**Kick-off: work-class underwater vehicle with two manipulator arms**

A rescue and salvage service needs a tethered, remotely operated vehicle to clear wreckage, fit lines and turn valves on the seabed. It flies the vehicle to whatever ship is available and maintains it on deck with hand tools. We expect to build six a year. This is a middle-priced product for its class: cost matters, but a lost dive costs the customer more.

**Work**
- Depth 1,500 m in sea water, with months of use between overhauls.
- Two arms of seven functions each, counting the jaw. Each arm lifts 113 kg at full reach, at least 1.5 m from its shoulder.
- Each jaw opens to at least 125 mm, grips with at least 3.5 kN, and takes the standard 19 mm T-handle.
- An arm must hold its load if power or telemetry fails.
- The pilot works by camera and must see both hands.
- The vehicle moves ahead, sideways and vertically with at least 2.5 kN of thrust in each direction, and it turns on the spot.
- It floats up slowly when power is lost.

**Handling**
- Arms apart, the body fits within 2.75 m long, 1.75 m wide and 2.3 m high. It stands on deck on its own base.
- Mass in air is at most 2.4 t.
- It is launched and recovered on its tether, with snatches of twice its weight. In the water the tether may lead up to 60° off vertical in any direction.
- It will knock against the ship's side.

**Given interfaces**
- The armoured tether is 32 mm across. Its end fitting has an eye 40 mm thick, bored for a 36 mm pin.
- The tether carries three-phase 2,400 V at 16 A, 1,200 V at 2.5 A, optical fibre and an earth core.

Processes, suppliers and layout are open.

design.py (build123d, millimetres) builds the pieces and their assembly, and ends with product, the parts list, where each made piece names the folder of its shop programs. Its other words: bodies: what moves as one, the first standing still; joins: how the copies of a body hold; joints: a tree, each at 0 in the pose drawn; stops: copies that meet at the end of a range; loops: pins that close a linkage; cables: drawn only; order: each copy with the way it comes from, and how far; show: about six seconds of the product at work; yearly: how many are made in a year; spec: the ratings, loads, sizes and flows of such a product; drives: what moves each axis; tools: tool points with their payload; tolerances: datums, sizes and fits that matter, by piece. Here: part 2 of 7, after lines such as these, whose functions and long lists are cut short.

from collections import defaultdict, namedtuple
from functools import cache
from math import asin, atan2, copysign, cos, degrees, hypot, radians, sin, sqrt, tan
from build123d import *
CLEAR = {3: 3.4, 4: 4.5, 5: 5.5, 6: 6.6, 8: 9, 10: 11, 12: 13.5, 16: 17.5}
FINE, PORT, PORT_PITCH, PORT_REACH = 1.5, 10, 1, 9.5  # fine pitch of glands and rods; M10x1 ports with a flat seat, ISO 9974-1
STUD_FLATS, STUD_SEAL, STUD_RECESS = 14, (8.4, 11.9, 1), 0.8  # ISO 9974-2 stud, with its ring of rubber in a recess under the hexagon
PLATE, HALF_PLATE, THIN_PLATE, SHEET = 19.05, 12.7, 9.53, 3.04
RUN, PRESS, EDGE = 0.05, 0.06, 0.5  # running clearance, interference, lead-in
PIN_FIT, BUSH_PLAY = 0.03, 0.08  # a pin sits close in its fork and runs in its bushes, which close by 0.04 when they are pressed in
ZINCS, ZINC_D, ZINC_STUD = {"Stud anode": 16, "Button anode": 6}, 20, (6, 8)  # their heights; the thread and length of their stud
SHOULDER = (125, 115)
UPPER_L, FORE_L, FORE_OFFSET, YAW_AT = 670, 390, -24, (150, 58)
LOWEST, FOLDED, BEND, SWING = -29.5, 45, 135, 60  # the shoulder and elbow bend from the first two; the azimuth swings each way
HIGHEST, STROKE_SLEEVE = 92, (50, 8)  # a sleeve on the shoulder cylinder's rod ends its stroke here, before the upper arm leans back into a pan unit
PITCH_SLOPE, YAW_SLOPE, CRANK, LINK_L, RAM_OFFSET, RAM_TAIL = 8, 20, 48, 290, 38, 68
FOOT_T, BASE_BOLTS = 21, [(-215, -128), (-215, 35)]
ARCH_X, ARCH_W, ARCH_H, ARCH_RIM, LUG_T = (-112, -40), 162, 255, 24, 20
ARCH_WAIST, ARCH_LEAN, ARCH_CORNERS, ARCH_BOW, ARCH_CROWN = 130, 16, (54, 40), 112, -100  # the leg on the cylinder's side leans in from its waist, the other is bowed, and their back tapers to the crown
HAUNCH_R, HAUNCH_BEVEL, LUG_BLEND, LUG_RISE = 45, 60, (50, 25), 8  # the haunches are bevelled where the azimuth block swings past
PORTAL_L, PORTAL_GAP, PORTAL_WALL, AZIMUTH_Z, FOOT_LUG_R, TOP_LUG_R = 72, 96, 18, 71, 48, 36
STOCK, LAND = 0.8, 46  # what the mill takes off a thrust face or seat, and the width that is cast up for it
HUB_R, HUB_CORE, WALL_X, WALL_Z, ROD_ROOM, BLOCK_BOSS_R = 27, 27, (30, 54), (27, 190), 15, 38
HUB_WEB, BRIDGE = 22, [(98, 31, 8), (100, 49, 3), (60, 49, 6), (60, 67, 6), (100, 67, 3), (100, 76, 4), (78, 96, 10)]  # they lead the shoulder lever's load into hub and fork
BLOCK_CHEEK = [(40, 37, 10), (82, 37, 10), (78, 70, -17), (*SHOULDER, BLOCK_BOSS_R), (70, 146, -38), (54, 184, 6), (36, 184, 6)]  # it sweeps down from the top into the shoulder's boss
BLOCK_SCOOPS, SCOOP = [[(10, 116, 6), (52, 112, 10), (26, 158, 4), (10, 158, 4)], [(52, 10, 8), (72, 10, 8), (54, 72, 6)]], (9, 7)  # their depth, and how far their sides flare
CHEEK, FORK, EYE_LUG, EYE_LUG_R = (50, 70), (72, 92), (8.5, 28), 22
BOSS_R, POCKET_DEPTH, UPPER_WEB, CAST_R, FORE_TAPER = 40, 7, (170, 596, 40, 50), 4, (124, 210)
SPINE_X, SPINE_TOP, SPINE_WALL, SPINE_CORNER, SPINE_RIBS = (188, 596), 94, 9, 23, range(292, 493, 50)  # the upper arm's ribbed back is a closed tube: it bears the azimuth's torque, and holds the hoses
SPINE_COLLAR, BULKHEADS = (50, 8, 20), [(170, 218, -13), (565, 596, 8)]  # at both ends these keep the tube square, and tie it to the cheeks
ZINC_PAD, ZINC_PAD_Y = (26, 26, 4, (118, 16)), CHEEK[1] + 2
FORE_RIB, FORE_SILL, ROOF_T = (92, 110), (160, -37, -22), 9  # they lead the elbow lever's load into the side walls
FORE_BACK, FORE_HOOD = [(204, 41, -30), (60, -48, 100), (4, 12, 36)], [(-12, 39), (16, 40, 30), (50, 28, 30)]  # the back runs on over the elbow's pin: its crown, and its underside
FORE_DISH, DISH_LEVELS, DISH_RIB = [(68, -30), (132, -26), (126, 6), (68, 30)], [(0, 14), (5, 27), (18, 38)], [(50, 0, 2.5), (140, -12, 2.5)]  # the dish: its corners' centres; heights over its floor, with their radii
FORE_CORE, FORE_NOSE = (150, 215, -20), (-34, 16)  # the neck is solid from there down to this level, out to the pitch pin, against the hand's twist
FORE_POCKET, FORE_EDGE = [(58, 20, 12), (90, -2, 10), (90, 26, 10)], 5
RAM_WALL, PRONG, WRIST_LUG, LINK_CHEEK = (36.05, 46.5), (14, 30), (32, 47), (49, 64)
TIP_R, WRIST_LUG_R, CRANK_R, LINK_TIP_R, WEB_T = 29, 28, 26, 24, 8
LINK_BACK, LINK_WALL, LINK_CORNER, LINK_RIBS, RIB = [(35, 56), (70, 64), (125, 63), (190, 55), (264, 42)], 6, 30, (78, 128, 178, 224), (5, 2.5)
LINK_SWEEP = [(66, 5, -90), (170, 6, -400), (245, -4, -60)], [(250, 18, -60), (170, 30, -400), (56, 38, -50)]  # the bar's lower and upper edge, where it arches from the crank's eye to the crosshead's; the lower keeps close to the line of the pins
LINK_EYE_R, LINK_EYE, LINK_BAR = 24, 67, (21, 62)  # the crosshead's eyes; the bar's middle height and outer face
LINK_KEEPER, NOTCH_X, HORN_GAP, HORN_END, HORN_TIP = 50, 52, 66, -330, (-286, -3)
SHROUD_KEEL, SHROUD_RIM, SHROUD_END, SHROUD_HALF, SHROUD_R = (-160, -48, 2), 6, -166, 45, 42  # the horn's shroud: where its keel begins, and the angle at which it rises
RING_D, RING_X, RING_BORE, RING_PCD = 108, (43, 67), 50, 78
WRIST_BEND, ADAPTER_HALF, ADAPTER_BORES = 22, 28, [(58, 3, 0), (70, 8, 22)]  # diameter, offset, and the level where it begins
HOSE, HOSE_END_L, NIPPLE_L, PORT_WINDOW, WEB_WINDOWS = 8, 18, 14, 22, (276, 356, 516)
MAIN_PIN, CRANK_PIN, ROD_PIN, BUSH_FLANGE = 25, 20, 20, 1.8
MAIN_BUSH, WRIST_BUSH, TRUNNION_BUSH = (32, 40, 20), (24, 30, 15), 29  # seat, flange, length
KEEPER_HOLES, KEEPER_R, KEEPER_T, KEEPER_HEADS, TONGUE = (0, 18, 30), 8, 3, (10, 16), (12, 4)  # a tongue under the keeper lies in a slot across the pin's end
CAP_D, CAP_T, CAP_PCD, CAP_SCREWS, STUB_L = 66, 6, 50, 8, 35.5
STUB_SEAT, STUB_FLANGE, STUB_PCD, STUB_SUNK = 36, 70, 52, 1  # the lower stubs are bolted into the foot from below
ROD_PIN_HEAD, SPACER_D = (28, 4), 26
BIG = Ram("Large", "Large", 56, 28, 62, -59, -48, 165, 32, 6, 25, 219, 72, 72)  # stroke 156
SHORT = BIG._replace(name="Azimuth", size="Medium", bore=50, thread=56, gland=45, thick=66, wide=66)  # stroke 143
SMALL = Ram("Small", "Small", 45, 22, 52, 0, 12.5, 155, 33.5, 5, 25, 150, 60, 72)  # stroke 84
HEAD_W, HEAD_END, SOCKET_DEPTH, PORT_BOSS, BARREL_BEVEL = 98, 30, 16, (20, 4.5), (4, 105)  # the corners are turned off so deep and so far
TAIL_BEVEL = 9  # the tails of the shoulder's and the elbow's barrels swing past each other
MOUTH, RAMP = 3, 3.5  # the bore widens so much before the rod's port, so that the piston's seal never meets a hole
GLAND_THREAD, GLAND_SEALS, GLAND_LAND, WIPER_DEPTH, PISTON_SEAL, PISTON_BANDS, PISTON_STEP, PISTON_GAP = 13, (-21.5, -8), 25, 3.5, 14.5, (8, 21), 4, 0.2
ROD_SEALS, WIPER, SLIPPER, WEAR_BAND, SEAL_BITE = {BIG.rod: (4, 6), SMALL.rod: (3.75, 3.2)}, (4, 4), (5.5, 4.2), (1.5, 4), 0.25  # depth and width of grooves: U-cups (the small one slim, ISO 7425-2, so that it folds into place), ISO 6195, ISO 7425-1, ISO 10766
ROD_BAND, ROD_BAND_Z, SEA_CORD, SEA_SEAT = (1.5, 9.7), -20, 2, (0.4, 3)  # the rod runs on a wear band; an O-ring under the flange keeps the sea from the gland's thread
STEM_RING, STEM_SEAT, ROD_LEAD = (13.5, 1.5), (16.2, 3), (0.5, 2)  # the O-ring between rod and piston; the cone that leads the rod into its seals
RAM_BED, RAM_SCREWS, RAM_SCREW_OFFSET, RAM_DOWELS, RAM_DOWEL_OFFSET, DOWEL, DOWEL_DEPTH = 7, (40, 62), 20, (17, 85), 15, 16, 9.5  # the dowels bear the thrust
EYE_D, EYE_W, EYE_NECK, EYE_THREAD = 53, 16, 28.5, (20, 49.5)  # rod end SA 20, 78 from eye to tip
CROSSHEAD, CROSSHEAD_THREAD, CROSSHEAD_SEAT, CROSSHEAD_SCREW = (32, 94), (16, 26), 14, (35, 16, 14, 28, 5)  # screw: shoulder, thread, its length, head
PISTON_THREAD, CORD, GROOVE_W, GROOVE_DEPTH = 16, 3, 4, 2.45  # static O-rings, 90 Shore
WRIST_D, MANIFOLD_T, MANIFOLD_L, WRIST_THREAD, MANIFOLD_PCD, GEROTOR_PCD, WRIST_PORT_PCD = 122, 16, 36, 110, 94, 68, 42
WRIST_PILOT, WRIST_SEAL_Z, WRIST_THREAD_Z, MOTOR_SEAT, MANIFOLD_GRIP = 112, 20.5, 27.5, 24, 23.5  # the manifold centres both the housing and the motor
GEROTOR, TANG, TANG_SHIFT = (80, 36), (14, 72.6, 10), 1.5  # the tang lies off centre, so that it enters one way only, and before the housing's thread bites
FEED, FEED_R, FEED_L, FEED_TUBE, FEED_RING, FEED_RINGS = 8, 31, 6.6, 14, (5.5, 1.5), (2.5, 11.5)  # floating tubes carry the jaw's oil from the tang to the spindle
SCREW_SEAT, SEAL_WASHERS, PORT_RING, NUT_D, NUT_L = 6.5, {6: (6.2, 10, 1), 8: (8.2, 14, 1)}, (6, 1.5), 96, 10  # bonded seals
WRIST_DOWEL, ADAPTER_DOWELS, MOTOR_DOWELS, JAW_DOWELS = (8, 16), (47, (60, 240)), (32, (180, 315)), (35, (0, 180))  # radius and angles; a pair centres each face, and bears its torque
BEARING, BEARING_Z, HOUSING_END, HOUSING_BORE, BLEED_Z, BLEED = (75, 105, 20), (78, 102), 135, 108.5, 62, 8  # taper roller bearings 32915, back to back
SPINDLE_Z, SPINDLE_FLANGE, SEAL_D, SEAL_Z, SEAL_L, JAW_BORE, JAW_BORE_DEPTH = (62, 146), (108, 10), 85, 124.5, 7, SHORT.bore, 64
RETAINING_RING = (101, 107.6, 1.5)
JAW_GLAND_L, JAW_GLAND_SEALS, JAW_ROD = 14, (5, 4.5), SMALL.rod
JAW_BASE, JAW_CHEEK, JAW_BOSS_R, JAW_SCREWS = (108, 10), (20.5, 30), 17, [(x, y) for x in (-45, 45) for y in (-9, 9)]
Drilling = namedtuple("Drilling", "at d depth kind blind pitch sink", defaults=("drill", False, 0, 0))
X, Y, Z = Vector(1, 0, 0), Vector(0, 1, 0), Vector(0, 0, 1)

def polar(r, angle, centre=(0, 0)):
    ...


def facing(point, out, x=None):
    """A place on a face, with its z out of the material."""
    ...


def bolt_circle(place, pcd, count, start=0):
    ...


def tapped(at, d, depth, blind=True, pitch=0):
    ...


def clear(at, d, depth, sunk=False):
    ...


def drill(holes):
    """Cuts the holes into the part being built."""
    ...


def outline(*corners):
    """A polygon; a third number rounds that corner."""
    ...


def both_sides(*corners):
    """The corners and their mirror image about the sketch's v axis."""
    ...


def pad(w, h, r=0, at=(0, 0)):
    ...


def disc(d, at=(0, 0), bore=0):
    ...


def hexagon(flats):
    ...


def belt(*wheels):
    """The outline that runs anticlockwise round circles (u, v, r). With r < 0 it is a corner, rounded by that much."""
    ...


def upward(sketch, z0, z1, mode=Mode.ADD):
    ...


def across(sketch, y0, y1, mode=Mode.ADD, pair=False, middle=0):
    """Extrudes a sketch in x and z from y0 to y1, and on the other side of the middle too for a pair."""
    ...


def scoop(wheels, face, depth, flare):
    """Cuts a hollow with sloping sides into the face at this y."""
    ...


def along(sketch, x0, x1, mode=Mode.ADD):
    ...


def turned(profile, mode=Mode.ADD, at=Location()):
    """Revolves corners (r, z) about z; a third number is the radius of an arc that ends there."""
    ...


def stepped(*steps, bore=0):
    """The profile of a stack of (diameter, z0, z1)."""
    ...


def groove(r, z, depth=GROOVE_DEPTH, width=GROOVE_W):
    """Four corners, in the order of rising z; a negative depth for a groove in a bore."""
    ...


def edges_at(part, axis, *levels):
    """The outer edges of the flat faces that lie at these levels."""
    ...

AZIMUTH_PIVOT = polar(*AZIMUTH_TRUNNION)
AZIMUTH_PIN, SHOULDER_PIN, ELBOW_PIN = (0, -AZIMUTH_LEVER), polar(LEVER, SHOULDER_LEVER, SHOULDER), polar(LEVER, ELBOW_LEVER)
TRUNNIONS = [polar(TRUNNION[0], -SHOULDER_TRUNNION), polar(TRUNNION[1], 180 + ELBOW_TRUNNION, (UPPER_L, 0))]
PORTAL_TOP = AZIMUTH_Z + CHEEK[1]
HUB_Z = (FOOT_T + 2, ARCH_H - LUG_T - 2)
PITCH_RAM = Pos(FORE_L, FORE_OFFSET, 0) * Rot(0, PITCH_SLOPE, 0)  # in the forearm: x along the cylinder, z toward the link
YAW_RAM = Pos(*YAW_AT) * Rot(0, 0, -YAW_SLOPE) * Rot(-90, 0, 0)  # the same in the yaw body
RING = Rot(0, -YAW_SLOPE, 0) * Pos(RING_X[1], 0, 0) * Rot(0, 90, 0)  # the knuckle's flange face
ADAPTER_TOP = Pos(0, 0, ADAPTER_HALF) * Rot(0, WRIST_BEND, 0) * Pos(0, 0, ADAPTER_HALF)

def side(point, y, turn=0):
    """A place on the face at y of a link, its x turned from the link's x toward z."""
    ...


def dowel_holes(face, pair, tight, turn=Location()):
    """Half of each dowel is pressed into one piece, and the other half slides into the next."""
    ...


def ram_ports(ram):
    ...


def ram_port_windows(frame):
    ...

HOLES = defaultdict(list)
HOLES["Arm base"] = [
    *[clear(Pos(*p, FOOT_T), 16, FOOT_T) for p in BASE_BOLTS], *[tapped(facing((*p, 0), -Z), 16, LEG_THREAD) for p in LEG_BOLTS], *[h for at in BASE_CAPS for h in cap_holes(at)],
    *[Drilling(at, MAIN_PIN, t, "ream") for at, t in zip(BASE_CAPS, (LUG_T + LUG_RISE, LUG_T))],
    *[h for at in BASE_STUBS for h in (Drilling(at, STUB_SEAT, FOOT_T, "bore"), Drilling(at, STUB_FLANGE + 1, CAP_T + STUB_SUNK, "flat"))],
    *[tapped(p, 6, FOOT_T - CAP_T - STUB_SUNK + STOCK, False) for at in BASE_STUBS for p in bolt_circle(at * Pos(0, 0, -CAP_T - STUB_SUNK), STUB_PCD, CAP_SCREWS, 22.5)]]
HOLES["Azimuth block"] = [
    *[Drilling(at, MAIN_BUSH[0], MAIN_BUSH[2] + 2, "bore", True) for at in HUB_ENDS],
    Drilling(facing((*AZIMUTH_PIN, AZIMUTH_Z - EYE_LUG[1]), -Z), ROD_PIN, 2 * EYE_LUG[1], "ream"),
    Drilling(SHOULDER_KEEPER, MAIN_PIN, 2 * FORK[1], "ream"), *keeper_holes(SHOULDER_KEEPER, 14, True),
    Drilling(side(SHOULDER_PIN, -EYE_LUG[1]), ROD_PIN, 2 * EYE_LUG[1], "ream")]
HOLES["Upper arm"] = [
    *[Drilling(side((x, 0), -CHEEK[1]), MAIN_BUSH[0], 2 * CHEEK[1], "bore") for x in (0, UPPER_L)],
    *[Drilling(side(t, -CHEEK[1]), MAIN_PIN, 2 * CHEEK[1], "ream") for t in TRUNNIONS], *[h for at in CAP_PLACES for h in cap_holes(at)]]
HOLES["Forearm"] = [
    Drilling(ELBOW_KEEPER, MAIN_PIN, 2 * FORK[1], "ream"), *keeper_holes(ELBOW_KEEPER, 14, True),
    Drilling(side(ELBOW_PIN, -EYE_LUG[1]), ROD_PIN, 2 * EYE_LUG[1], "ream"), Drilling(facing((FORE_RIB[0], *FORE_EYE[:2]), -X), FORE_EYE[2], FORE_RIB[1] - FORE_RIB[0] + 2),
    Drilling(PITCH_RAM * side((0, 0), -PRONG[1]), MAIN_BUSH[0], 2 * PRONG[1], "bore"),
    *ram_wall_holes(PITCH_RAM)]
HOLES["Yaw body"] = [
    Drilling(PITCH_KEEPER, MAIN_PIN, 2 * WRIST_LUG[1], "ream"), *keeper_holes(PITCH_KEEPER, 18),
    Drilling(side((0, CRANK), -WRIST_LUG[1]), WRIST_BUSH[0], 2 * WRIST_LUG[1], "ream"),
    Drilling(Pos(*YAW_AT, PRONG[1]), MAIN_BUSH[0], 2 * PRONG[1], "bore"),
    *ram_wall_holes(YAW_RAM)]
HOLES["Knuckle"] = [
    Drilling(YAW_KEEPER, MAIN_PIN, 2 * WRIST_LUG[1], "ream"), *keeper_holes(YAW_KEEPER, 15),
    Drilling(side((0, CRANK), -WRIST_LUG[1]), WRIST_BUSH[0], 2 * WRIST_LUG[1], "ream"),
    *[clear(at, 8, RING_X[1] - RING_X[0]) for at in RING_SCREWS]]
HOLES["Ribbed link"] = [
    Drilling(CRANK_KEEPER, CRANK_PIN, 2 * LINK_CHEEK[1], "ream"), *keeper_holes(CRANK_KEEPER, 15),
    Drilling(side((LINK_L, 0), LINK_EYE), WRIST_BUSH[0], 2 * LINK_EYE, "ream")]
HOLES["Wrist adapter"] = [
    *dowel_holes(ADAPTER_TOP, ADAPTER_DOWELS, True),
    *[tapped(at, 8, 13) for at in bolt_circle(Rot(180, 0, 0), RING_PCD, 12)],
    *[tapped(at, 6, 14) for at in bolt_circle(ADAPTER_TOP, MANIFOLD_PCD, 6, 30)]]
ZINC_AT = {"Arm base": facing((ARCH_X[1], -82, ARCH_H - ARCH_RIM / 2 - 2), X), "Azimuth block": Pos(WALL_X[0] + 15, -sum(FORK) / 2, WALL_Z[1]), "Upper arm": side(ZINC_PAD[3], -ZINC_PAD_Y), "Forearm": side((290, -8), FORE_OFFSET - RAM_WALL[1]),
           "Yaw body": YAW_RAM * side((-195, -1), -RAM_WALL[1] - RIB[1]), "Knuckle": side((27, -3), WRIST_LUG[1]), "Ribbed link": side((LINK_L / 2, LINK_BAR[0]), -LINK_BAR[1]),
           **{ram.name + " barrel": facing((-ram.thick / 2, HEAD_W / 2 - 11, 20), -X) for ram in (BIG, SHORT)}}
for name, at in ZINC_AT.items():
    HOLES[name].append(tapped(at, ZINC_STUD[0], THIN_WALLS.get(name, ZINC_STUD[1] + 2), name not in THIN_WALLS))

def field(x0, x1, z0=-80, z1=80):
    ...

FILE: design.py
@cache
def cast_arm_base():
    px, py = AZIMUTH_PIVOT
    (heel, front), inside, (root, blend) = ARCH_X, ARCH_W - ARCH_RIM - 17, LUG_BLEND
    bevel = [(front, inside + 2), polar(HAUNCH_BEVEL, 180 + SWING, (front, inside + 2))]
    with BuildPart() as base:
        along(outline((ARCH_W - 4, 0), (ARCH_W - 4, ARCH_H, ARCH_BOW), (ARCH_LEAN - ARCH_W, ARCH_H, ARCH_CORNERS[0]), (-ARCH_W - 2, ARCH_WAIST, 200), (2 - ARCH_W, 0)), heel, front)
        fillet([e for e in edges_at(base, Axis.X, front) if e.center().Z > 1], CAST_R)
        window = [(inside, FOOT_T, HAUNCH_R), (ARCH_W - ARCH_RIM, ARCH_H - ARCH_RIM, ARCH_BOW - ARCH_RIM),
                  (ARCH_RIM + ARCH_LEAN - ARCH_W, ARCH_H - ARCH_RIM, ARCH_CORNERS[1]), (ARCH_RIM - ARCH_W - 2, ARCH_WAIST, 170), (-inside, FOOT_T, HAUNCH_R)]
        along(outline(*window), heel, front, Mode.SUBTRACT)
        upward(outline(*bevel, *[(x, -y) for x, y in bevel[::-1]]), FOOT_T, FOOT_T + 2 * HAUNCH_R, Mode.SUBTRACT)
        upward(outline((heel, 62), (px - FOOT_LUG_R, 62, 20), (px - FOOT_LUG_R, 12 - ARCH_W, 20), (heel, 12 - ARCH_W)), 0, FOOT_T)
        upward(belt((0, 0, FOOT_LUG_R), (front - 5, 65, 0), (front - 5, -65, 0)), 0, FOOT_T)
        upward(belt((0, 0, TOP_LUG_R), (front, root, -blend), (front, root + 19, 0), (heel, root + 19, 0), (heel, -root - 19, 0), (front, -root - 19, 0), (front, -root, -blend)), ARCH_H - LUG_T, ARCH_H + LUG_RISE)
        upward(field(heel, -HUB_R - 3, -LAND / 2, LAND / 2), FOOT_T, FOOT_T + STOCK)
        upward(field(heel, front, -root - 19, root + 19), ARCH_H, ARCH_H + LUG_RISE + STOCK)
        across(outline((heel, ARCH_WAIST), (ARCH_CROWN, ARCH_H + LUG_RISE + STOCK), (heel, ARCH_H + LUG_RISE + STOCK)), -2 * ARCH_W, 2 * ARCH_W, Mode.SUBTRACT)
        portal_h = PORTAL_TOP - FOOT_T
        along(outline(*[(py + y, *rest) for y, *rest in both_sides((PORTAL_GAP / 2 + PORTAL_WALL, FOOT_T), (PORTAL_GAP / 2 + PORTAL_WALL, PORTAL_TOP, 20))]), px - PORTAL_L / 2, px + PORTAL_L / 2)
        along(pad(PORTAL_GAP, portal_h - LUG_T, 6, (py, FOOT_T + (portal_h - LUG_T) / 2)), px - PORTAL_L / 2, px + PORTAL_L / 2, Mode.SUBTRACT)
        across(disc(PORT_WINDOW + 12, (px - PORTAL_L / 2, AZIMUTH_Z)), py, py + PORTAL_GAP, Mode.SUBTRACT)
    return base.part


@cache
def cast_azimuth_block():
    (back, front), (low, high) = WALL_X, WALL_Z
    with BuildPart() as block:
        across(belt(*BLOCK_CHEEK), *FORK, pair=True)
        fillet(edges_at(block, Axis.Y, -FORK[1], FORK[1]), CAST_R)
        for wheels in BLOCK_SCOOPS:
            for s in (-1, 1):
                scoop(wheels, s * FORK[1], *SCOOP)
        across(outline((back, low, 10), (front, low), (front, high - 10), (back, high - 10)), -FORK[0], FORK[0])
        upward(disc(2 * HUB_R), *HUB_Z)
        across(outline((0, low), (front, low), (front, high - 10), (0, HUB_Z[1] - 4)), -HUB_WEB, HUB_WEB)
        across(outline((front, low), *BRIDGE, (front, BRIDGE[-1][1] + 8)), -FORK[0], FORK[0])
        across(field(front, SHOULDER[0] - LAND / 2, SHOULDER[1] - LAND / 2, SHOULDER[1] + LAND / 2), FORK[0] - STOCK, FORK[0], pair=True)
        across(belt((front, low, 0), (*SHOULDER_PIN, EYE_LUG_R), (front, 92, 0)), *EYE_LUG, pair=True)
        for z0, z1 in ((-EYE_LUG[1], -EYE_LUG[0]), EYE_LUG):
            upward(belt((*AZIMUTH_PIN, EYE_LUG_R), (back + 4, -60, 0), (back + 4, 0, 0), (-HUB_R + 3, 0, 0)) + disc(2 * HUB_R + 2), AZIMUTH_Z + z0, AZIMUTH_Z + z1)
        upward(outline((-40, -65), (0, -65), (0, 0), (-40, 0)) - disc(2 * HUB_R + 2), AZIMUTH_Z - ROD_ROOM, AZIMUTH_Z + ROD_ROOM, Mode.SUBTRACT)
        upward(disc(HUB_CORE), *HUB_Z, Mode.SUBTRACT)
    return block.part


def spine_section(grow):
    half = CHEEK[0] + SPINE_WALL - 3 + grow
    return outline(*both_sides((half, UPPER_WEB[3], 10 * (grow < 0)), (half, SPINE_TOP + grow, SPINE_CORNER + grow)))


@cache
def cast_upper_arm():
    (x1, z1), (x2, z2) = TRUNNIONS
    web_from, web_to, web_in, web_out = UPPER_WEB
    with BuildPart() as arm:
        across(belt((0, 0, BOSS_R), (120, -52, -250), (x1, z1, BOSS_R + 3), (400, -58, -250), (UPPER_L, 0, BOSS_R - 2), (web_to, web_out - 60, 60), (web_from, web_out - 60, 60)), *CHEEK, pair=True)
        fillet(edges_at(arm, Axis.Y, -CHEEK[1], CHEEK[1]), CAST_R + 1)
        for pocket in (belt((72, -8, 20), (205, -42, 18), (170, 20, 16)), belt((225, 14, 20), (325, -28, 14), (335, 22, 14)), belt((462, -4, 36), (598, 2, 22))):
            across(pocket, CHEEK[1] - POCKET_DEPTH, CHEEK[1], Mode.SUBTRACT, pair=True)
        across(outline((web_from, web_in), (web_to, web_in), (web_to, web_out), (web_from, web_out)), -CHEEK[0], CHEEK[0])
        for x in WEB_WINDOWS:
            upward(belt((x - 12, 0, 11), (x + 12, 0, 11)), web_in, web_out, Mode.SUBTRACT)
        with BuildPart():
            along(spine_section(0), *SPINE_X)
            for x in SPINE_RIBS:
                along(spine_section(RIB[1]), x - RIB[0] / 2, x + RIB[0] / 2)
            for x in (SPINE_X[0], SPINE_X[1] - SPINE_COLLAR[0]):
                along(spine_section(SPINE_COLLAR[1]), x, x + SPINE_COLLAR[0])
            along(spine_section(-SPINE_WALL), *SPINE_X, Mode.SUBTRACT)
        for x, s in zip(SPINE_X, (-1, 1)):
            across(outline((x, web_in), (x + s * SPINE_COLLAR[0], web_in), (x, web_out + SPINE_COLLAR[2])), CHEEK[0], CHEEK[1] - CAST_R - 2, pair=True)
        for x0, x1, z in BULKHEADS:
            across(outline((x0, web_in), (x0, z, CAST_R), (x1, z, CAST_R), (x1, web_in)), -CHEEK[0], CHEEK[0])
        across(pad(*ZINC_PAD), CHEEK[1] - POCKET_DEPTH, ZINC_PAD_Y, pair=True)
    return arm.part


def in_plane(frame, x, z, axes="XZ"):
    """A point of a cylinder's frame, in the sketch plane of the link that carries it."""
    point = (frame * Pos(x, 0, z)).position
    return tuple(getattr(point, a) for a in axes)


FORE_ROOT, FORE_NECK = 46, FORE_L - RAM_TAIL - 1
FORE_ROOF = 37
FORE_DECK = [(FORE_SILL[0], FORE_ROOF), in_plane(PITCH_RAM, -RAM_TAIL - 120, RAM_BED), in_plane(PITCH_RAM, -RAM_TAIL, RAM_BED)]
FORE_WINDOW = [(FORE_RIB[1], FORE_SILL[2], 8), (FORE_SILL[0] + 6, FORE_SILL[2], 6), (FORE_SILL[0] + 20, FORE_ROOF - ROOF_T, 8), (FORE_RIB[1], FORE_ROOF - ROOF_T, 8)]


def forearm_plan(fork, wall):
    """Seen from above: the wide fork at the elbow sweeps in to the walls that hold the pitch cylinder."""
    def flank(s):
        return [(-BOSS_R - 5, s * fork), (FORE_TAPER[0], s * fork, 70), (FORE_TAPER[1], FORE_OFFSET + s * wall, 50), (FORE_NECK, FORE_OFFSET + s * wall)]
    return outline(*flank(-1), *flank(1)[::-1])


@cache
def cast_forearm():
    top, root = in_plane(PITCH_RAM, -RAM_TAIL - RAM_DOWELS[1], RAM_OFFSET - RAM_DOWEL_OFFSET), FORE_TAPER[1]
    (rear, front), (end, under, upper), (ramp, core, keel), (chin, brow) = FORE_RIB, FORE_SILL, FORE_CORE, FORE_NOSE
    flank = belt((0, 0, BOSS_R), (*ELBOW_PIN, 28), (200, chin - 4, -400), (FORE_NECK + 10, chin, 0), (FORE_NECK + 10, 49, 0), (*top, 17), *FORE_BACK)
    ceiling, tip = FORE_ROOF - ROOF_T, FORE_HOOD[0][0]
    with BuildPart() as arm:
        upward(forearm_plan(FORK[1], RAM_WALL[1]), -80, 80)
        across(flank, -100, 100, Mode.INTERSECT)
        fillet([e for e in arm.edges() - arm.edges().filter_by(Axis.Y) if e.center().X < FORE_NECK - 0.1], FORE_EDGE)
        upward(forearm_plan(FORK[0], RAM_WALL[0]), -80, 80, Mode.SUBTRACT)
        across(disc(36, ELBOW_PIN), FORK[0] - 4, FORK[1], Mode.SUBTRACT, pair=True)
        across(belt(*FORE_POCKET), FORK[1] - 8, FORK[1], Mode.SUBTRACT, pair=True)
        with BuildPart():
            across(outline(*FORE_DECK, (FORE_DECK[-1][0], keel), (core + 20, keel, 20), (ramp + 40, ceiling, 16), (end, ceiling)), -FORK[1], FORK[1])
            across(outline(*FORE_HOOD, (rear, ceiling, 8), (rear, under + 12), (rear + 12, under), (end, under), (end, 80), (tip, 80)) & flank, -FORK[1], FORK[1])
            across(field(tip, FORE_ROOT), CHEEK[0] - 2, FORK[1], Mode.SUBTRACT, pair=True)
            upward(forearm_plan(FORK[0] + 2, RAM_WALL[0] + 2), -80, 80, Mode.INTERSECT)
        with BuildPart(mode=Mode.SUBTRACT):
            across(outline(*FORE_WINDOW), -FORK[0], FORK[1])
            upward(forearm_plan(FORK[0], RAM_WALL[0]) + field(0, FORE_L, 0, FORK[1]), -80, 80, Mode.INTERSECT)
        loft([Plane.XY.offset(FORE_ROOF + z) * belt(*[(*centre, r) for centre in FORE_DISH]) for z, r in DISH_LEVELS], mode=Mode.SUBTRACT)
        upward(belt(*DISH_RIB), FORE_ROOF - 1, FORE_ROOF + CAST_R)
        across(belt((*ELBOW_PIN, EYE_LUG_R), (front, under, 0), (front, FORE_ROOF - 4, 0), (FORE_ROOT + 1, FORE_ROOF - 4, 0)), *EYE_LUG, pair=True)
        across(belt((*ELBOW_PIN, EYE_D / 2 + 2), (ELBOW_PIN[0], -100, EYE_D / 2 + 2)), -EYE_LUG[0], EYE_LUG[0], Mode.SUBTRACT)
        across(belt((FORE_L, 0, TIP_R), (FORE_L - 34, 14, -14), (FORE_NECK, brow - 1, 0), (root, brow, 0), (root, chin, 0), (FORE_NECK, chin, 0)), *PRONG, pair=True, middle=FORE_OFFSET)
        across(outline((root, chin), (FORE_NECK, chin), (FORE_NECK, brow / 2), (root, brow / 2)), PRONG[1], RAM_WALL[0] + 5, pair=True, middle=FORE_OFFSET)
        across(belt((FORE_L, 0, 3 - keel), (FORE_L - 34, 13, 0), (root, 13, 0), (root, keel - 1, 0)), FORE_OFFSET - PRONG[0], FORE_OFFSET + PRONG[0])
        for at in ram_port_windows(PITCH_RAM):
            upward(disc(PORT_WINDOW, (at.position.X, FORE_OFFSET)), keel - 4, 80, Mode.SUBTRACT)
    return arm.part


def on_horn(x, z):
    return in_plane(YAW_RAM, x, z, "XY")


HORN_WEB = [(27, HORN_GAP), (-12, HORN_GAP + 2), on_horn(*HORN_TIP)]
HORN_PORT = (PORT_WINDOW + 6, (-37, 0))
YAW_THROAT = (-20, 26)  # the hoses pass between these
YAW_WINDOW = [(66, -80), (220, -80), (220, 120), on_horn(-RAM_TAIL + 1, RAM_BED), (48, 88), (48, YAW_THROAT[1]), (6, YAW_THROAT[1]), (6, YAW_THROAT[0]), (66, YAW_THROAT[0], 6)]
HORN_ROOM = [on_horn(-RAM_TAIL + 1, 90), on_horn(-RAM_TAIL + 1, RAM_BED), (58, HORN_GAP), (37, HORN_GAP + 10), (-8, HORN_GAP + 12), on_horn(-286, RAM_BED), on_horn(HORN_END, RAM_BED), on_horn(HORN_END, 90)]


def horn_shroud(inset=0, rim=SHROUD_RIM):
    """A trough with a domed end, under the yaw cylinder's rod; with an inset, the room inside it."""
    (x, z, rise), half, end, root = SHROUD_KEEL, SHROUD_HALF - inset, SHROUD_END + inset, HORN_WEB[1][0]
    keel, top = [[(u, y0 + (x0 - u) * tan(radians(slope))) for u in (end, root)] for (x0, y0), slope in ((on_horn(x, z + inset), YAW_SLOPE + rise), (on_horn(x, rim), YAW_SLOPE))]
    with BuildPart() as shroud:
        upward(outline(*keel, (root, 2 * LINK_L), (end, 2 * LINK_L)), -half, half)
        fillet([e for e in shroud.edges() if e.center().X < root - 1 and e.center().Y < 2 * LINK_L - 1], SHROUD_R - inset)
        upward(outline((end, HORN_WEB[1][1] + inset), (root, HORN_WEB[1][1] + inset), *top[::-1]), -SHROUD_HALF - 1, SHROUD_HALF + 1, Mode.INTERSECT)
    return shroud.part


SHROUD_WALL = SHROUD_HALF - RAM_WALL[0] + STOCK


@cache
def cast_yaw_body():
    (px, py), lug, wall = YAW_AT, WRIST_LUG[1], RAM_WALL[1]
    left, right = (NOTCH_X - 7, -lug), [(27, WRIST_LUG[0]), (27, HORN_GAP, 8), (*HORN_WEB[1], 20), HORN_WEB[2], on_horn(HORN_TIP[0], SHROUD_RIM), on_horn(-245, SHROUD_RIM), (*on_horn(-166, 41), 30), (*on_horn(-RAM_TAIL - 1, 40), 8), (*on_horn(-RAM_TAIL - 1, 5), 8)]
    notch = [(27, -lug), (27, -WRIST_LUG[0]), (NOTCH_X, -24, 22), (NOTCH_X, 24, 22)]
    with BuildPart() as body:
        upward(outline(*notch, *right, (*polar(39, 172, YAW_AT), 4), polar(68, 222, YAW_AT), (*left, 10)), -wall, wall)
        upward(belt((px, py, TIP_R), (*on_horn(-36, 8), -14), (*on_horn(-RAM_TAIL - 6, 6), 0), (NOTCH_X + 4, 20, 0), (NOTCH_X - 4, -42, 0)), -PRONG[1], PRONG[1])
        add(horn_shroud())
        add(horn_shroud(SHROUD_WALL, RAM_OFFSET), mode=Mode.SUBTRACT)
        upward(outline(*HORN_ROOM), STOCK - RAM_WALL[0], RAM_WALL[0] - STOCK, Mode.SUBTRACT)
        upward(outline(*HORN_ROOM[:2], on_horn(HORN_END, RAM_BED), on_horn(HORN_END, 90)), -RAM_WALL[0], RAM_WALL[0], Mode.SUBTRACT)
        across(disc(*HORN_PORT), HORN_GAP - 6, 200, Mode.SUBTRACT)
        upward(outline(*YAW_WINDOW), -PRONG[0], PRONG[0], Mode.SUBTRACT)
        across(belt((0, 0, WRIST_LUG_R), (27, -wall, 0), (left[0] - 6, -wall, 0), (left[0] - 6, wall, 0), (0, CRANK, CRANK_R)), *WRIST_LUG, pair=True)
        rim = outline(*notch[1:], right[0], *[(x + RIB[0] + 1, y * 1.08, *r) for x, y, *r in (right[0], *notch[:0:-1])])
        for rib in (rim, belt((38, -38, 2.5), (72, -10, 2.5)), belt((73, -9, 2.4), (98, 36, 2.4)), belt((NOTCH_X + 4, 16, 2.5), (88, 34, 2.5)), belt((96, 42, 2.5), (20, 84, 2.5)), belt((16, 84, 2.5), (*on_horn(-280, 1), 2)), disc(ZINC_D + 2, in_plane(ZINC_AT["Yaw body"], 0, 0, "XY"))):
            for z0, z1 in ((wall - 1, wall + 2.5), (-wall - 2.5, 1 - wall)):
                upward(rib, z0, z1)
    return body.part


@cache
def cast_knuckle():
    near, far = RING_X
    with BuildPart() as knuckle:
        across(belt((0, 0, WRIST_LUG_R), (*polar(hypot(near + 4, 26), YAW_SLOPE - 30), 0), (*polar(far - 8, YAW_SLOPE), 6), (*polar(hypot(near + 4, 26), YAW_SLOPE + 37.5), 0), (0, CRANK, CRANK_R)), *WRIST_LUG, pair=True)
        turned([(RING_BORE / 2, near - far), (RING_D / 2 - 4, near - far), (RING_D / 2, near - far + 8), (RING_D / 2, 0), (RING_BORE / 2, 0)], at=RING)
    return knuckle.part


def link_sections(grow, past=0):
    """Cross-sections of the link's back, grown outward."""
    half, ends = LINK_CHEEK[0] + WEB_T + grow, {0: -past, len(LINK_BACK) - 1: past}
    if grow < 0:
        half = LINK_CHEEK[0]
    return [Plane.YZ.offset(x + ends.get(k, 0)) * outline(*both_sides((half, -40), (half, z + grow, LINK_CORNER + grow))) for k, (x, z) in enumerate(LINK_BACK)]


@cache
def cast_ribbed_link():
    (start, _), (end, _), (rib_w, rib_h), (lower, upper) = LINK_BACK[0], LINK_BACK[-1], RIB, LINK_SWEEP
    with BuildPart() as link:
        loft(link_sections(0))
        with BuildPart():
            loft(link_sections(rib_h))
            bars = [pad(rib_w, 200, 0, (x, 0)) for x in (start + rib_w / 2, *LINK_RIBS, end - rib_w / 2)]
            upward(pad(end - start, rib_w, 0, ((start + end) / 2, 0)) + bars, 0, 80, Mode.INTERSECT)
        across(outline((0, -80), (LINK_L, -80), (LINK_L, 0), *[(x, z + WEB_T) for x, z, _ in lower[::-1]], (0, WEB_T)), -70, 70, Mode.SUBTRACT)
        across(belt((0, 0, LINK_TIP_R), *lower, (LINK_L, 0, LINK_EYE_R), *upper, (*polar(KEEPER_HOLES[2], LINK_KEEPER), 14)), LINK_CHEEK[0], LINK_BAR[1], pair=True)
        across(belt((0, 0, LINK_TIP_R), (*polar(KEEPER_HOLES[2], LINK_KEEPER), 14)), *LINK_CHEEK, pair=True)
        across(disc(2 * LINK_EYE_R, (LINK_L, 0)), LINK_CHEEK[0], LINK_EYE, pair=True)
        loft(link_sections(-LINK_WALL, 1), mode=Mode.SUBTRACT)
    return link.part


@cache
def cast_wrist_adapter():
    waist = Pos(0, 0, ADAPTER_HALF) * Rot(0, WRIST_BEND / 2, 0)
    with BuildPart() as adapter:
        loft([disc(RING_D), waist * disc(WRIST_D), ADAPTER_TOP * disc(WRIST_D)], ruled=True)
        for d, x, z in ADAPTER_BORES:
            upward(disc(d, (x, 0)), z, 3 * ADAPTER_HALF, Mode.SUBTRACT)
    return adapter.part


def machined(casting, name):
    with BuildPart() as piece:
        add(casting)
        drill(HOLES[name])
    return piece.part


def make_arm_base():
    return machined(cast_arm_base(), "Arm base")


def make_azimuth_block():
    return machined(cast_azimuth_block(), "Azimuth block")


def make_upper_arm():
    return machined(cast_upper_arm(), "Upper arm")


def make_forearm():
    return machined(cast_forearm(), "Forearm")


def make_yaw_body():
    return machined(cast_yaw_body(), "Yaw body")


def make_knuckle():
    return machined(cast_knuckle(), "Knuckle")


def make_ribbed_link():
    return machined(cast_ribbed_link(), "Ribbed link")


def make_wrist_adapter():
    return machined(cast_wrist_adapter(), "Wrist adapter")


# ================================================================ pins, bushes and keepers: z along the pin, the head's seat at z = 0
def shank(d, length, hole=0):
    """Profile of a pin from z = -length to 0 with a lead-in at its tip."""
    return [(hole / 2, -length), (d / 2 - EDGE, -length), (d / 2, EDGE - length), (d / 2, 0)]


def plain_pin(d, length):
    with BuildPart() as pin:
        turned([*shank(d, length)[:-1], (d / 2, -EDGE), (d / 2 - EDGE, 0), (0, 0)])
    return pin.part


PINS = {"Main pin": (MAIN_PIN - PIN_FIT, 2 * FORK[1]), "Wrist pin": (MAIN_PIN - PIN_FIT, 2 * WRIST_LUG[1]), "Crank pin": (CRANK_PIN - PIN_FIT, 2 * LINK_CHEEK[1])}
PIN_THREAD = tapped(Location(), 8, 20)


def slotted_pin(name):
    with BuildPart() as pin:
        add(plain_pin(*PINS[name]))
        upward(pad(2 * MAIN_PIN, TONGUE[0] + 2 * RUN), -TONGUE[1] - 0.2, 0, Mode.SUBTRACT)
        drill([PIN_THREAD])
    return pin.part


def make_main_pin():
    return slotted_pin("Main pin")


def make_wrist_pin():
    return slotted_pin("Wrist pin")


def make_crank_pin():
    return slotted_pin("Crank pin")


def make_thrust_dowel():
    """Its thread takes a puller."""
    with BuildPart() as dowel:
        add(plain_pin(DOWEL + PRESS / 2, RAM_WALL[1] - SMALL.wide / 2 + DOWEL_DEPTH - 0.5))
        drill([tapped(Location(), 6, 12)])
    return dowel.part


HOLES["Trunnion stub"] = [clear(at, 6, CAP_T, True) for at in bolt_circle(Location(), STUB_PCD, CAP_SCREWS, 22.5)]


def make_trunnion_stub():
    r, end = STUB_SEAT / 2 - 0.01, STUB_SUNK + 0.2 - FOOT_T
    with BuildPart() as stub:
        turned([*shank(MAIN_PIN - PIN_FIT, STUB_L + 1)[:-1], (MAIN_PIN / 2 - PIN_FIT / 2, end), (r - EDGE, end), (r, end + EDGE), (r, -CAP_T), (STUB_FLANGE / 2, -CAP_T), (STUB_FLANGE / 2, -EDGE), (STUB_FLANGE / 2 - EDGE, 0), (0, 0)])
        drill(HOLES["Trunnion stub"])
    return stub.part


def make_rod_pin():
    (head_d, head_t), length = ROD_PIN_HEAD, 2 * EYE_LUG[1] + 0.2
    with BuildPart() as pin:
        turned([*shank(ROD_PIN - RUN, length), (head_d / 2, 0), (head_d / 2, head_t - 1), (head_d / 2 - 1, head_t), (0, head_t)])
        drill([tapped(facing((0, 0, -length), -Z), 6, 14)])
    return pin.part


def make_pin_cap():
    with BuildPart() as cap:
        upward(disc(ROD_PIN_HEAD[0], bore=CLEAR[6]), 0, SHEET)
    return cap.part


def make_bush(pin, seat, flange, length):
    """Wound glass fibre with a PTFE lining: it runs in sea water without grease, and keeps the pin off the aluminium."""
    r = (pin + BUSH_PLAY) / 2
    with BuildPart() as part:
        turned([*shank(seat + PRESS, length, 2 * r), (flange / 2, 0), (flange / 2, BUSH_FLANGE - EDGE), (flange / 2 - EDGE, BUSH_FLANGE), (r + EDGE, BUSH_FLANGE), (r, BUSH_FLANGE - EDGE)])
    return part.part


def make_trunnion_bush():
    r = (MAIN_PIN + BUSH_PLAY) / 2
    with BuildPart() as part:
        turned([*shank(TRUNNION_BUSH + PRESS, SOCKET_DEPTH, 2 * r), (r + EDGE, 0), (r, -EDGE)])
    return part.part


HOLES["Keeper"] = HOLES["Main keeper"] = [clear(Pos(0, 0, KEEPER_T), 8, KEEPER_T + TONGUE[1]), *[clear(Pos(x, 0, KEEPER_T), 6, KEEPER_T) for x in KEEPER_HOLES[1:]]]


def keeper(head, pin):
    with BuildPart() as flag:
        upward(belt((0, 0, head), (KEEPER_HOLES[-1], 0, KEEPER_R)), 0, KEEPER_T)
        upward(disc(pin - 0.4) & pad(pin, TONGUE[0]), -TONGUE[1], 0)
        drill(HOLES["Keeper"])
    return flag.part


def make_keeper():
    return keeper(KEEPER_HEADS[0], CRANK_PIN)


def make_main_keeper():
    return keeper(KEEPER_HEADS[1], MAIN_PIN)


HOLES["Trunnion cap"] = HOLES["Azimuth cap"] = [clear(at, 6, CAP_T) for at in bolt_circle(Pos(0, 0, CAP_T), CAP_PCD, CAP_SCREWS, 22.5)]


def stub_cap(length):
    with BuildPart() as cap:
        turned([*shank(MAIN_PIN - PIN_FIT, length), (CAP_D / 2, 0), (CAP_D / 2, CAP_T - 1), (CAP_D / 2 - 1, CAP_T), (14, CAP_T), (11, CAP_T + 3), (0, CAP_T + 3)])
        drill(HOLES["Trunnion cap"])
    return cap.part


def make_trunnion_cap():
    return stub_cap(STUB_L)


def make_azimuth_cap():
    return stub_cap(STUB_L + LUG_RISE)


def make_crank_spacer():
    with BuildPart() as spacer:
        turned(stepped((SPACER_D, 0.3 - WRIST_LUG[0], WRIST_LUG[0] - 0.3), bore=CRANK_PIN + 0.5))
    return spacer.part


# ================================================================ cylinders: z toward the rod, ports on +x
def barrel_holes(ram):
    face = ram.thick / 2 + PORT_BOSS[1]
    return [tapped(facing((face, 0, z), X), PORT, face - ram.bore / 2 + 1, False, PORT_PITCH) for z in ram_ports(ram)]


TRUNNION_SOCKETS = [facing((0, s * HEAD_W / 2, 0), Y * s) for s in (-1, 1)]
CROSSHEAD_ENDS = [facing((0, s * CROSSHEAD[1] / 2, 0), Y * s) for s in (-1, 1)]
for ram in (BIG, SHORT):
    HOLES[ram.name + " barrel"] += [*barrel_holes(ram), *[Drilling(at, TRUNNION_BUSH, SOCKET_DEPTH, "bore", True) for at in TRUNNION_SOCKETS],
                                    *[Drilling(facing((-ram.thick / 2, 9 - HEAD_W / 2, z), -X), 7, 6, blind=True) for z in (-18, 18)]]  # two pegs hold it by these while its gland is tightened

HOLES["Small barrel"] = [*barrel_holes(SMALL), *[tapped(facing((RAM_SCREW_OFFSET, s * SMALL.wide / 2, z), Y * s), 8, 12) for s in (-1, 1) for z in RAM_SCREWS],
                         *[Drilling(facing((RAM_DOWEL_OFFSET, s * SMALL.wide / 2, z), Y * s), DOWEL, DOWEL_DEPTH, "bore", True) for s in (-1, 1) for z in RAM_DOWELS]]
HOLES["Crosshead"] = [tapped(facing((0, 0, -CROSSHEAD[0] / 2), -Z), CROSSHEAD_THREAD[0], CROSSHEAD[0], False, FINE),
                      *[h for at in CROSSHEAD_ENDS for h in (tapped(at, CROSSHEAD_SCREW[1], CROSSHEAD_SEAT + CROSSHEAD_SCREW[2] + 2.5, pitch=FINE), Drilling(at, CRANK_PIN, CROSSHEAD_SEAT, "flat"))]]


def honed_end(ram):
    return ram.nose - ram.gland - 2 * RAMP


def finish_barrel(ram, name):
    """Port bosses, the bore with its wider mouth and thread, and the holes."""
    r, mouth, relief, seat, step = ram.bore / 2, (ram.bore + MOUTH) / 2, ram.nose - GLAND_THREAD - 4, ram.thread / 2 + SEA_SEAT[0], ram.nose - SEA_SEAT[1]
    for z in ram_ports(ram):
        along(disc(PORT_BOSS[0], (0, z)), 0, ram.thick / 2 + PORT_BOSS[1])
    turned([(0, ram.floor), (r, ram.floor), (r, honed_end(ram)), (mouth, honed_end(ram) + RAMP), (mouth, relief - 1.5), (mouth + FINE / 2, relief), (ram.thread / 2, relief),
            (ram.thread / 2, step), (seat, step), (seat, ram.nose - EDGE), (seat + EDGE, ram.nose), (0, ram.nose)], Mode.SUBTRACT)
    drill(HOLES[name])


def swinging_barrel(ram):
    corner, (bevel, reach) = hypot(ram.thick, ram.wide), BARREL_BEVEL
    with BuildPart() as barrel:
        along(outline(*both_sides((ram.wide / 2, ram.tail), (ram.wide / 2, -HEAD_END - 6, 8), (HEAD_W / 2, -HEAD_END, 6), (HEAD_W / 2, HEAD_END, 6), (ram.wide / 2, HEAD_END + 16, 12), (ram.wide / 2, ram.nose))), -ram.thick / 2, ram.thick / 2)
        chamfer(barrel.edges().filter_by(Axis.Y).group_by(Axis.Z)[0].sort_by(Axis.X)[0], TAIL_BEVEL)
        upward(disc(corner + 2, bore=round(corner) - 2 * bevel), ram.nose - reach, ram.nose, Mode.SUBTRACT)
        finish_barrel(ram, ram.name + " barrel")
    return barrel.part


def make_large_barrel():
    return swinging_barrel(BIG)


def make_azimuth_barrel():
    return swinging_barrel(SHORT)


def make_small_barrel():
    with BuildPart() as barrel:
        upward(pad(SMALL.thick, SMALL.wide), SMALL.tail, SMALL.nose)
        finish_barrel(SMALL, "Small barrel")
    return barrel.part


def cup_groove(r, z):
    """For a rod's seal, in the order of falling z."""
    depth, width = ROD_SEALS[2 * r]
    return groove(r, z, -depth, width)[::-1]


def gland(ram):
    """Its thin tip stops the piston, and lets the oil pass round it."""
    static, running = GLAND_SEALS
    r, tip, thread, rod, flange = (ram.bore + MOUTH) / 2 - RUN, ram.bore / 2 - 3, ram.thread / 2, ram.rod / 2 + PISTON_GAP, min(ram.thick, ram.wide) / 2 - 1
    inside = [p for z, (depth, width) in ((ram.flange - WIPER_DEPTH, WIPER), (running, ROD_SEALS[ram.rod]), (ROD_BAND_Z, ROD_BAND)) for p in groove(rod, z, PISTON_GAP - depth, width)[::-1]]
    with BuildPart() as nut:
        turned([(rod, -ram.gland), (tip, -ram.gland), (tip, -GLAND_LAND), (r - EDGE, -GLAND_LAND), (r, EDGE - GLAND_LAND), *groove(r, static), (r, -GLAND_THREAD), (thread - 1, -GLAND_THREAD), (thread, 1 - GLAND_THREAD),
                *groove(thread, -1.5, 1.2, 3)[:3], (flange, 0), (flange, ram.flange), (rod, ram.flange), *inside])
        drill(gland_holes(ram))
    return nut.part


def gland_holes(ram):
    """For a pin spanner."""
    return [Drilling(at, 5, 4, blind=True) for at in bolt_circle(Pos(0, 0, ram.flange), ram.bore - 4, 4, 45)]


def make_large_gland():
    return gland(BIG)


def make_azimuth_gland():
    return gland(SHORT)


def make_small_gland():
    return gland(SMALL)


def piston_holes():
    """For a pin spanner."""
    return [Drilling(at, 4, 4, blind=True) for at in bolt_circle(Rot(180, 0, 0), PISTON_THREAD + 10, 2, 90)]


def piston(ram):
    """A seal between two wear bands. The step on its back keeps the port open when it lies on the barrel's floor."""
    r, (seat, deep) = ram.bore / 2 - PISTON_GAP, STEM_SEAT
    grooves = [p for z, (depth, width) in ((PISTON_BANDS[0], WEAR_BAND), (PISTON_SEAL, SLIPPER), (PISTON_BANDS[1], WEAR_BAND)) for p in groove(r, z, depth - PISTON_GAP, width)]
    with BuildPart() as part:
        turned([(PISTON_THREAD / 2, 0), (r - 4, 0), (r - 4, PISTON_STEP), (r - EDGE, PISTON_STEP), (r, PISTON_STEP + EDGE), *grooves, (r, ram.piston - EDGE), (r - EDGE, ram.piston),
                (seat / 2 + 0.3, ram.piston), (seat / 2, ram.piston - EDGE), (seat / 2, ram.piston - deep), (PISTON_THREAD / 2, ram.piston - deep)])
        drill(piston_holes())
    return part.part


def make_medium_piston():
    return piston(SHORT)


def make_large_piston():
    return piston(BIG)


def make_small_piston():
    return piston(SMALL)


def make_piston_seal(ram):
    """Seals, wear bands and wipers lie about the middle of their grooves."""
    depth, width = SLIPPER
    with BuildPart() as seal:
        turned(stepped((ram.bore + 2 * SEAL_BITE, 0.1 - width / 2, width / 2 - 0.1), bore=ram.bore - 2 * depth - 2 * SEAL_BITE))
    return seal.part


def split_band(bore, outside, width):
    with BuildPart() as band:
        turned(stepped((outside, 0.05 - width / 2, width / 2 - 0.05), bore=bore))
        upward(pad(outside, 2, 0, (outside / 2, 0)), -width, width, Mode.SUBTRACT)
    return band.part


def make_wear_band(ram):
    return split_band(ram.bore - 2 * WEAR_BAND[0], ram.bore - RUN, WEAR_BAND[1])


def make_rod_band(ram):
    return split_band(ram.rod, ram.rod + 2 * ROD_BAND[0], ROD_BAND[1])


def make_rod_seal(ram):
    """A U-cup, open toward the oil."""
    r, (depth, width) = ram.rod / 2, ROD_SEALS[ram.rod]
    with BuildPart() as seal:
        turned([(r - SEAL_BITE, 0.3 - width / 2), (r + 1.2, 0.3 - width / 2), (r + depth / 2, 0), (r + depth - 1.2, 0.3 - width / 2), (r + depth + SEAL_BITE, 0.3 - width / 2), (r + depth, width / 2), (r, width / 2)])
    return seal.part


def make_wiper(ram):
    r, (depth, width) = ram.rod / 2, WIPER
    with BuildPart() as wiper:
        turned([(r + EDGE, -width / 2), (r + depth + SEAL_BITE, -width / 2), (r + depth + SEAL_BITE, width / 2), (r - SEAL_BITE, width / 2), (r - SEAL_BITE, width / 4)])
    return wiper.part


def rod_root(r, shoulder):
    return [(r - ROD_LEAD[0], shoulder), (r, shoulder + ROD_LEAD[1])]


def threaded_end(d, tip, shoulder):
    """From the axis at the tip, along a thread and its relief, to the shoulder."""
    s = 1 if shoulder > tip else -1
    return [(0, tip), (d / 2 - 1, tip), (d / 2, tip + s), (d / 2, shoulder - 3 * s), (d / 2 - 1.1, shoulder - 3 * s), (d / 2 - 1.1, shoulder)]


def make_large_rod():
    r = (BIG.rod - RUN) / 2
    with BuildPart() as rod:
        turned([*threaded_end(PISTON_THREAD, 1, BIG.piston), *rod_root(r, BIG.piston), (r, BIG.length - 1), (r - 1, BIG.length), (0, BIG.length)])
        drill([tapped(Pos(0, 0, BIG.length), EYE_THREAD[0], EYE_THREAD[1] + 3, pitch=FINE)])
    return rod.part


def make_small_rod():
    r, (thread, length), end = (SMALL.rod - RUN) / 2, CROSSHEAD_THREAD, SMALL.length
    with BuildPart() as rod:
        turned([*threaded_end(PISTON_THREAD, 1, SMALL.piston), *rod_root(r, SMALL.piston), (r, end), *threaded_end(thread, end + length, end)[::-1]])
    return rod.part


def make_stroke_sleeve():
    """Pressed on the shoulder cylinder's rod, in front of the piston, it meets the gland first."""
    return ring(BIG.rod - RUN - PRESS / 2, *STROKE_SLEEVE)


def make_crosshead():
    size, length = CROSSHEAD
    with BuildPart() as head:
        upward(pad(size, length, 3), -size / 2, size / 2)
        drill(HOLES["Crosshead"])
    return head.part


def make_hose_end():
    """The hose's sleeve swivels on the stud."""
    with BuildPart() as fitting:
        upward(disc(PORT), -PORT_REACH, 0)
        upward(hexagon(STUD_FLATS), 0, 5)
        upward(disc(STUD_SEAL[1] + 0.2, bore=STUD_SEAL[0]), -STUD_SEAL[2], STUD_RECESS, Mode.SUBTRACT)
        upward(disc(HOSE + 3), 5, HOSE_END_L)
        upward(disc(4), -PORT_REACH, HOSE_END_L, Mode.SUBTRACT)
    return fitting.part


def make_rod_end():
    with BuildPart() as eye:
        across(disc(EYE_D), 1.5 - EYE_W / 2, EYE_W / 2 - 1.5)
        across(disc(29), -EYE_W / 2, EYE_W / 2)
        upward(pad(24, EYE_W - 3), -EYE_NECK, -15)
        upward(disc(EYE_THREAD[0]), -EYE_NECK - EYE_THREAD[1], -EYE_NECK)
        across(disc(ROD_PIN), -EYE_W, EYE_W, Mode.SUBTRACT)
    return eye.part


# ================================================================ wrist: z along the hand, from the adapter's face
# Two ports for the roll and two for the jaw are sealed to the motor. The fifth, the drain, is open to the whole housing, and has a line of its own to
# the compensated reservoir: so the bearings run in oil, and the shaft seal never sees more than about 1 bar over the sea, at any depth.
WRIST_PORTS = bolt_circle(Rot(180, 0, 0), WRIST_PORT_PCD, 5)
MOTOR_PORTS, PORT_SEAT = [Pos(at.position + Z * MOTOR_SEAT) for at in WRIST_PORTS[:4]], 1.15
HOLES["Wrist manifold"] = [
    *dowel_holes(Pos(0, 0, MOTOR_SEAT), MOTOR_DOWELS, True), *dowel_holes(Location(), ADAPTER_DOWELS, False, Rot(180, 0, 0)),
    *[h for at in bolt_circle(Pos(0, 0, MANIFOLD_L), MANIFOLD_PCD, 6, 30) for h in (clear(at, 6, MANIFOLD_L), Drilling(at, 11, MANIFOLD_L - MANIFOLD_GRIP + SEAL_WASHERS[6][2], "flat"))],
    *[h for at in bolt_circle(Rot(180, 0, 0), GEROTOR_PCD, 8, 22.5) for h in (clear(at, 6, MOTOR_SEAT), Drilling(at, 11, SCREW_SEAT + SEAL_WASHERS[6][2], "flat"))],
    *[h for at in WRIST_PORTS for h in (Drilling(at, 5, MOTOR_SEAT), tapped(at, PORT, 12, pitch=PORT_PITCH))],
    *[Drilling(at, PORT_RING[0] + 2 * PORT_RING[1], PORT_SEAT, "flat") for at in MOTOR_PORTS]]
BLEED_PORT = facing((-WRIST_D / 2, 0, BLEED_Z), -X)
HOLES["Wrist housing"] = [tapped(BLEED_PORT, BLEED, (WRIST_D - HOUSING_BORE) / 2 + EDGE, False, PORT_PITCH),
                          *[Drilling(side((0, BEARING_Z[1] - 2), s * WRIST_D / 2), 6, 4, blind=True) for s in (-1, 1)]]  # for a hook spanner
SPINDLE_TOP = Pos(0, 0, SPINDLE_Z[1])
FEEDS_AT = [facing((0, y, SPINDLE_Z[0] + TANG[2]), -Z) for y in (0, FEED_R)]  # the first opens the jaw, the second shuts it
FEED_Z = SPINDLE_Z[1] - JAW_GLAND_L - 1.5  # where the second comes out in the bore's mouth
FEED_SOCKETS = [Drilling(at, FEED, FEED_L, "bore", True, sink=FEED + 1) for at in FEEDS_AT]
HOLES["Wrist spindle"] = [
    *dowel_holes(SPINDLE_TOP, JAW_DOWELS, True),
    *[tapped(SPINDLE_TOP * Pos(*p), 8, SPINDLE_FLANGE[1], False) for p in JAW_SCREWS], *FEED_SOCKETS,
    Drilling(FEEDS_AT[0], 5.8, SPINDLE_Z[1] - JAW_BORE_DEPTH - SPINDLE_Z[0] - TANG[2]), Drilling(FEEDS_AT[1], 5.8, 56, blind=True),
    Drilling(facing((0, (JAW_BORE + MOUTH) / 2 - 2, FEED_Z + 2), Z - Y), 3, 9, blind=True)]
HOLES["Clamp nut"] = [Drilling(at, 5, 4, blind=True) for at in bolt_circle(facing((0, 0, -NUT_L), -Z), NUT_D - 10, 4)]


def make_wrist_manifold():
    r, land, seat = WRIST_THREAD / 2, (WRIST_PILOT - RUN) / 2, (GEROTOR[0] + RUN) / 2
    with BuildPart() as manifold:
        turned([(0, 0), (WRIST_D / 2 - EDGE, 0), (WRIST_D / 2, EDGE), (WRIST_D / 2, MANIFOLD_T - EDGE), (WRIST_D / 2 - EDGE, MANIFOLD_T), (land, MANIFOLD_T), *groove(land, WRIST_SEAL_Z), (land, WRIST_THREAD_Z - 3),
                *groove(r, WRIST_THREAD_Z - 1.5, 1.1, 3)[1:], (r, MANIFOLD_L - 1), (r - 1, MANIFOLD_L), (seat + EDGE, MANIFOLD_L), (seat, MANIFOLD_L - EDGE), (seat, MOTOR_SEAT), (0, MOTOR_SEAT)])
        drill(HOLES["Wrist manifold"])
    return manifold.part


def make_wrist_housing():
    r, seat, (rear, front), (_, clip, thick) = WRIST_D / 2, (BEARING[1] - PRESS / 2) / 2, BEARING_Z, RETAINING_RING
    with BuildPart() as housing:
        turned([(WRIST_PILOT / 2 + 0.8, MANIFOLD_T), (r - EDGE, MANIFOLD_T), (r, MANIFOLD_T + EDGE), (r, HOUSING_END - 3), (r - 3, HOUSING_END), (seat + EDGE, HOUSING_END), (seat, HOUSING_END - EDGE),
                *groove(seat, SEAL_Z + SEAL_L + (thick + 0.1) / 2, seat - clip / 2, thick + 0.1)[::-1], (seat, front), (seat - 3, front), (seat - 3, rear + BEARING[2]), (seat, rear + BEARING[2]), (seat, rear),
                (HOUSING_BORE / 2, rear - 1), (HOUSING_BORE / 2, MANIFOLD_L + 5), (WRIST_THREAD / 2, MANIFOLD_L + 5), (WRIST_THREAD / 2, WRIST_THREAD_Z), (WRIST_PILOT / 2, WRIST_THREAD_Z), (WRIST_PILOT / 2, MANIFOLD_T + 2)])
        drill(HOLES["Wrist housing"])
    return housing.part
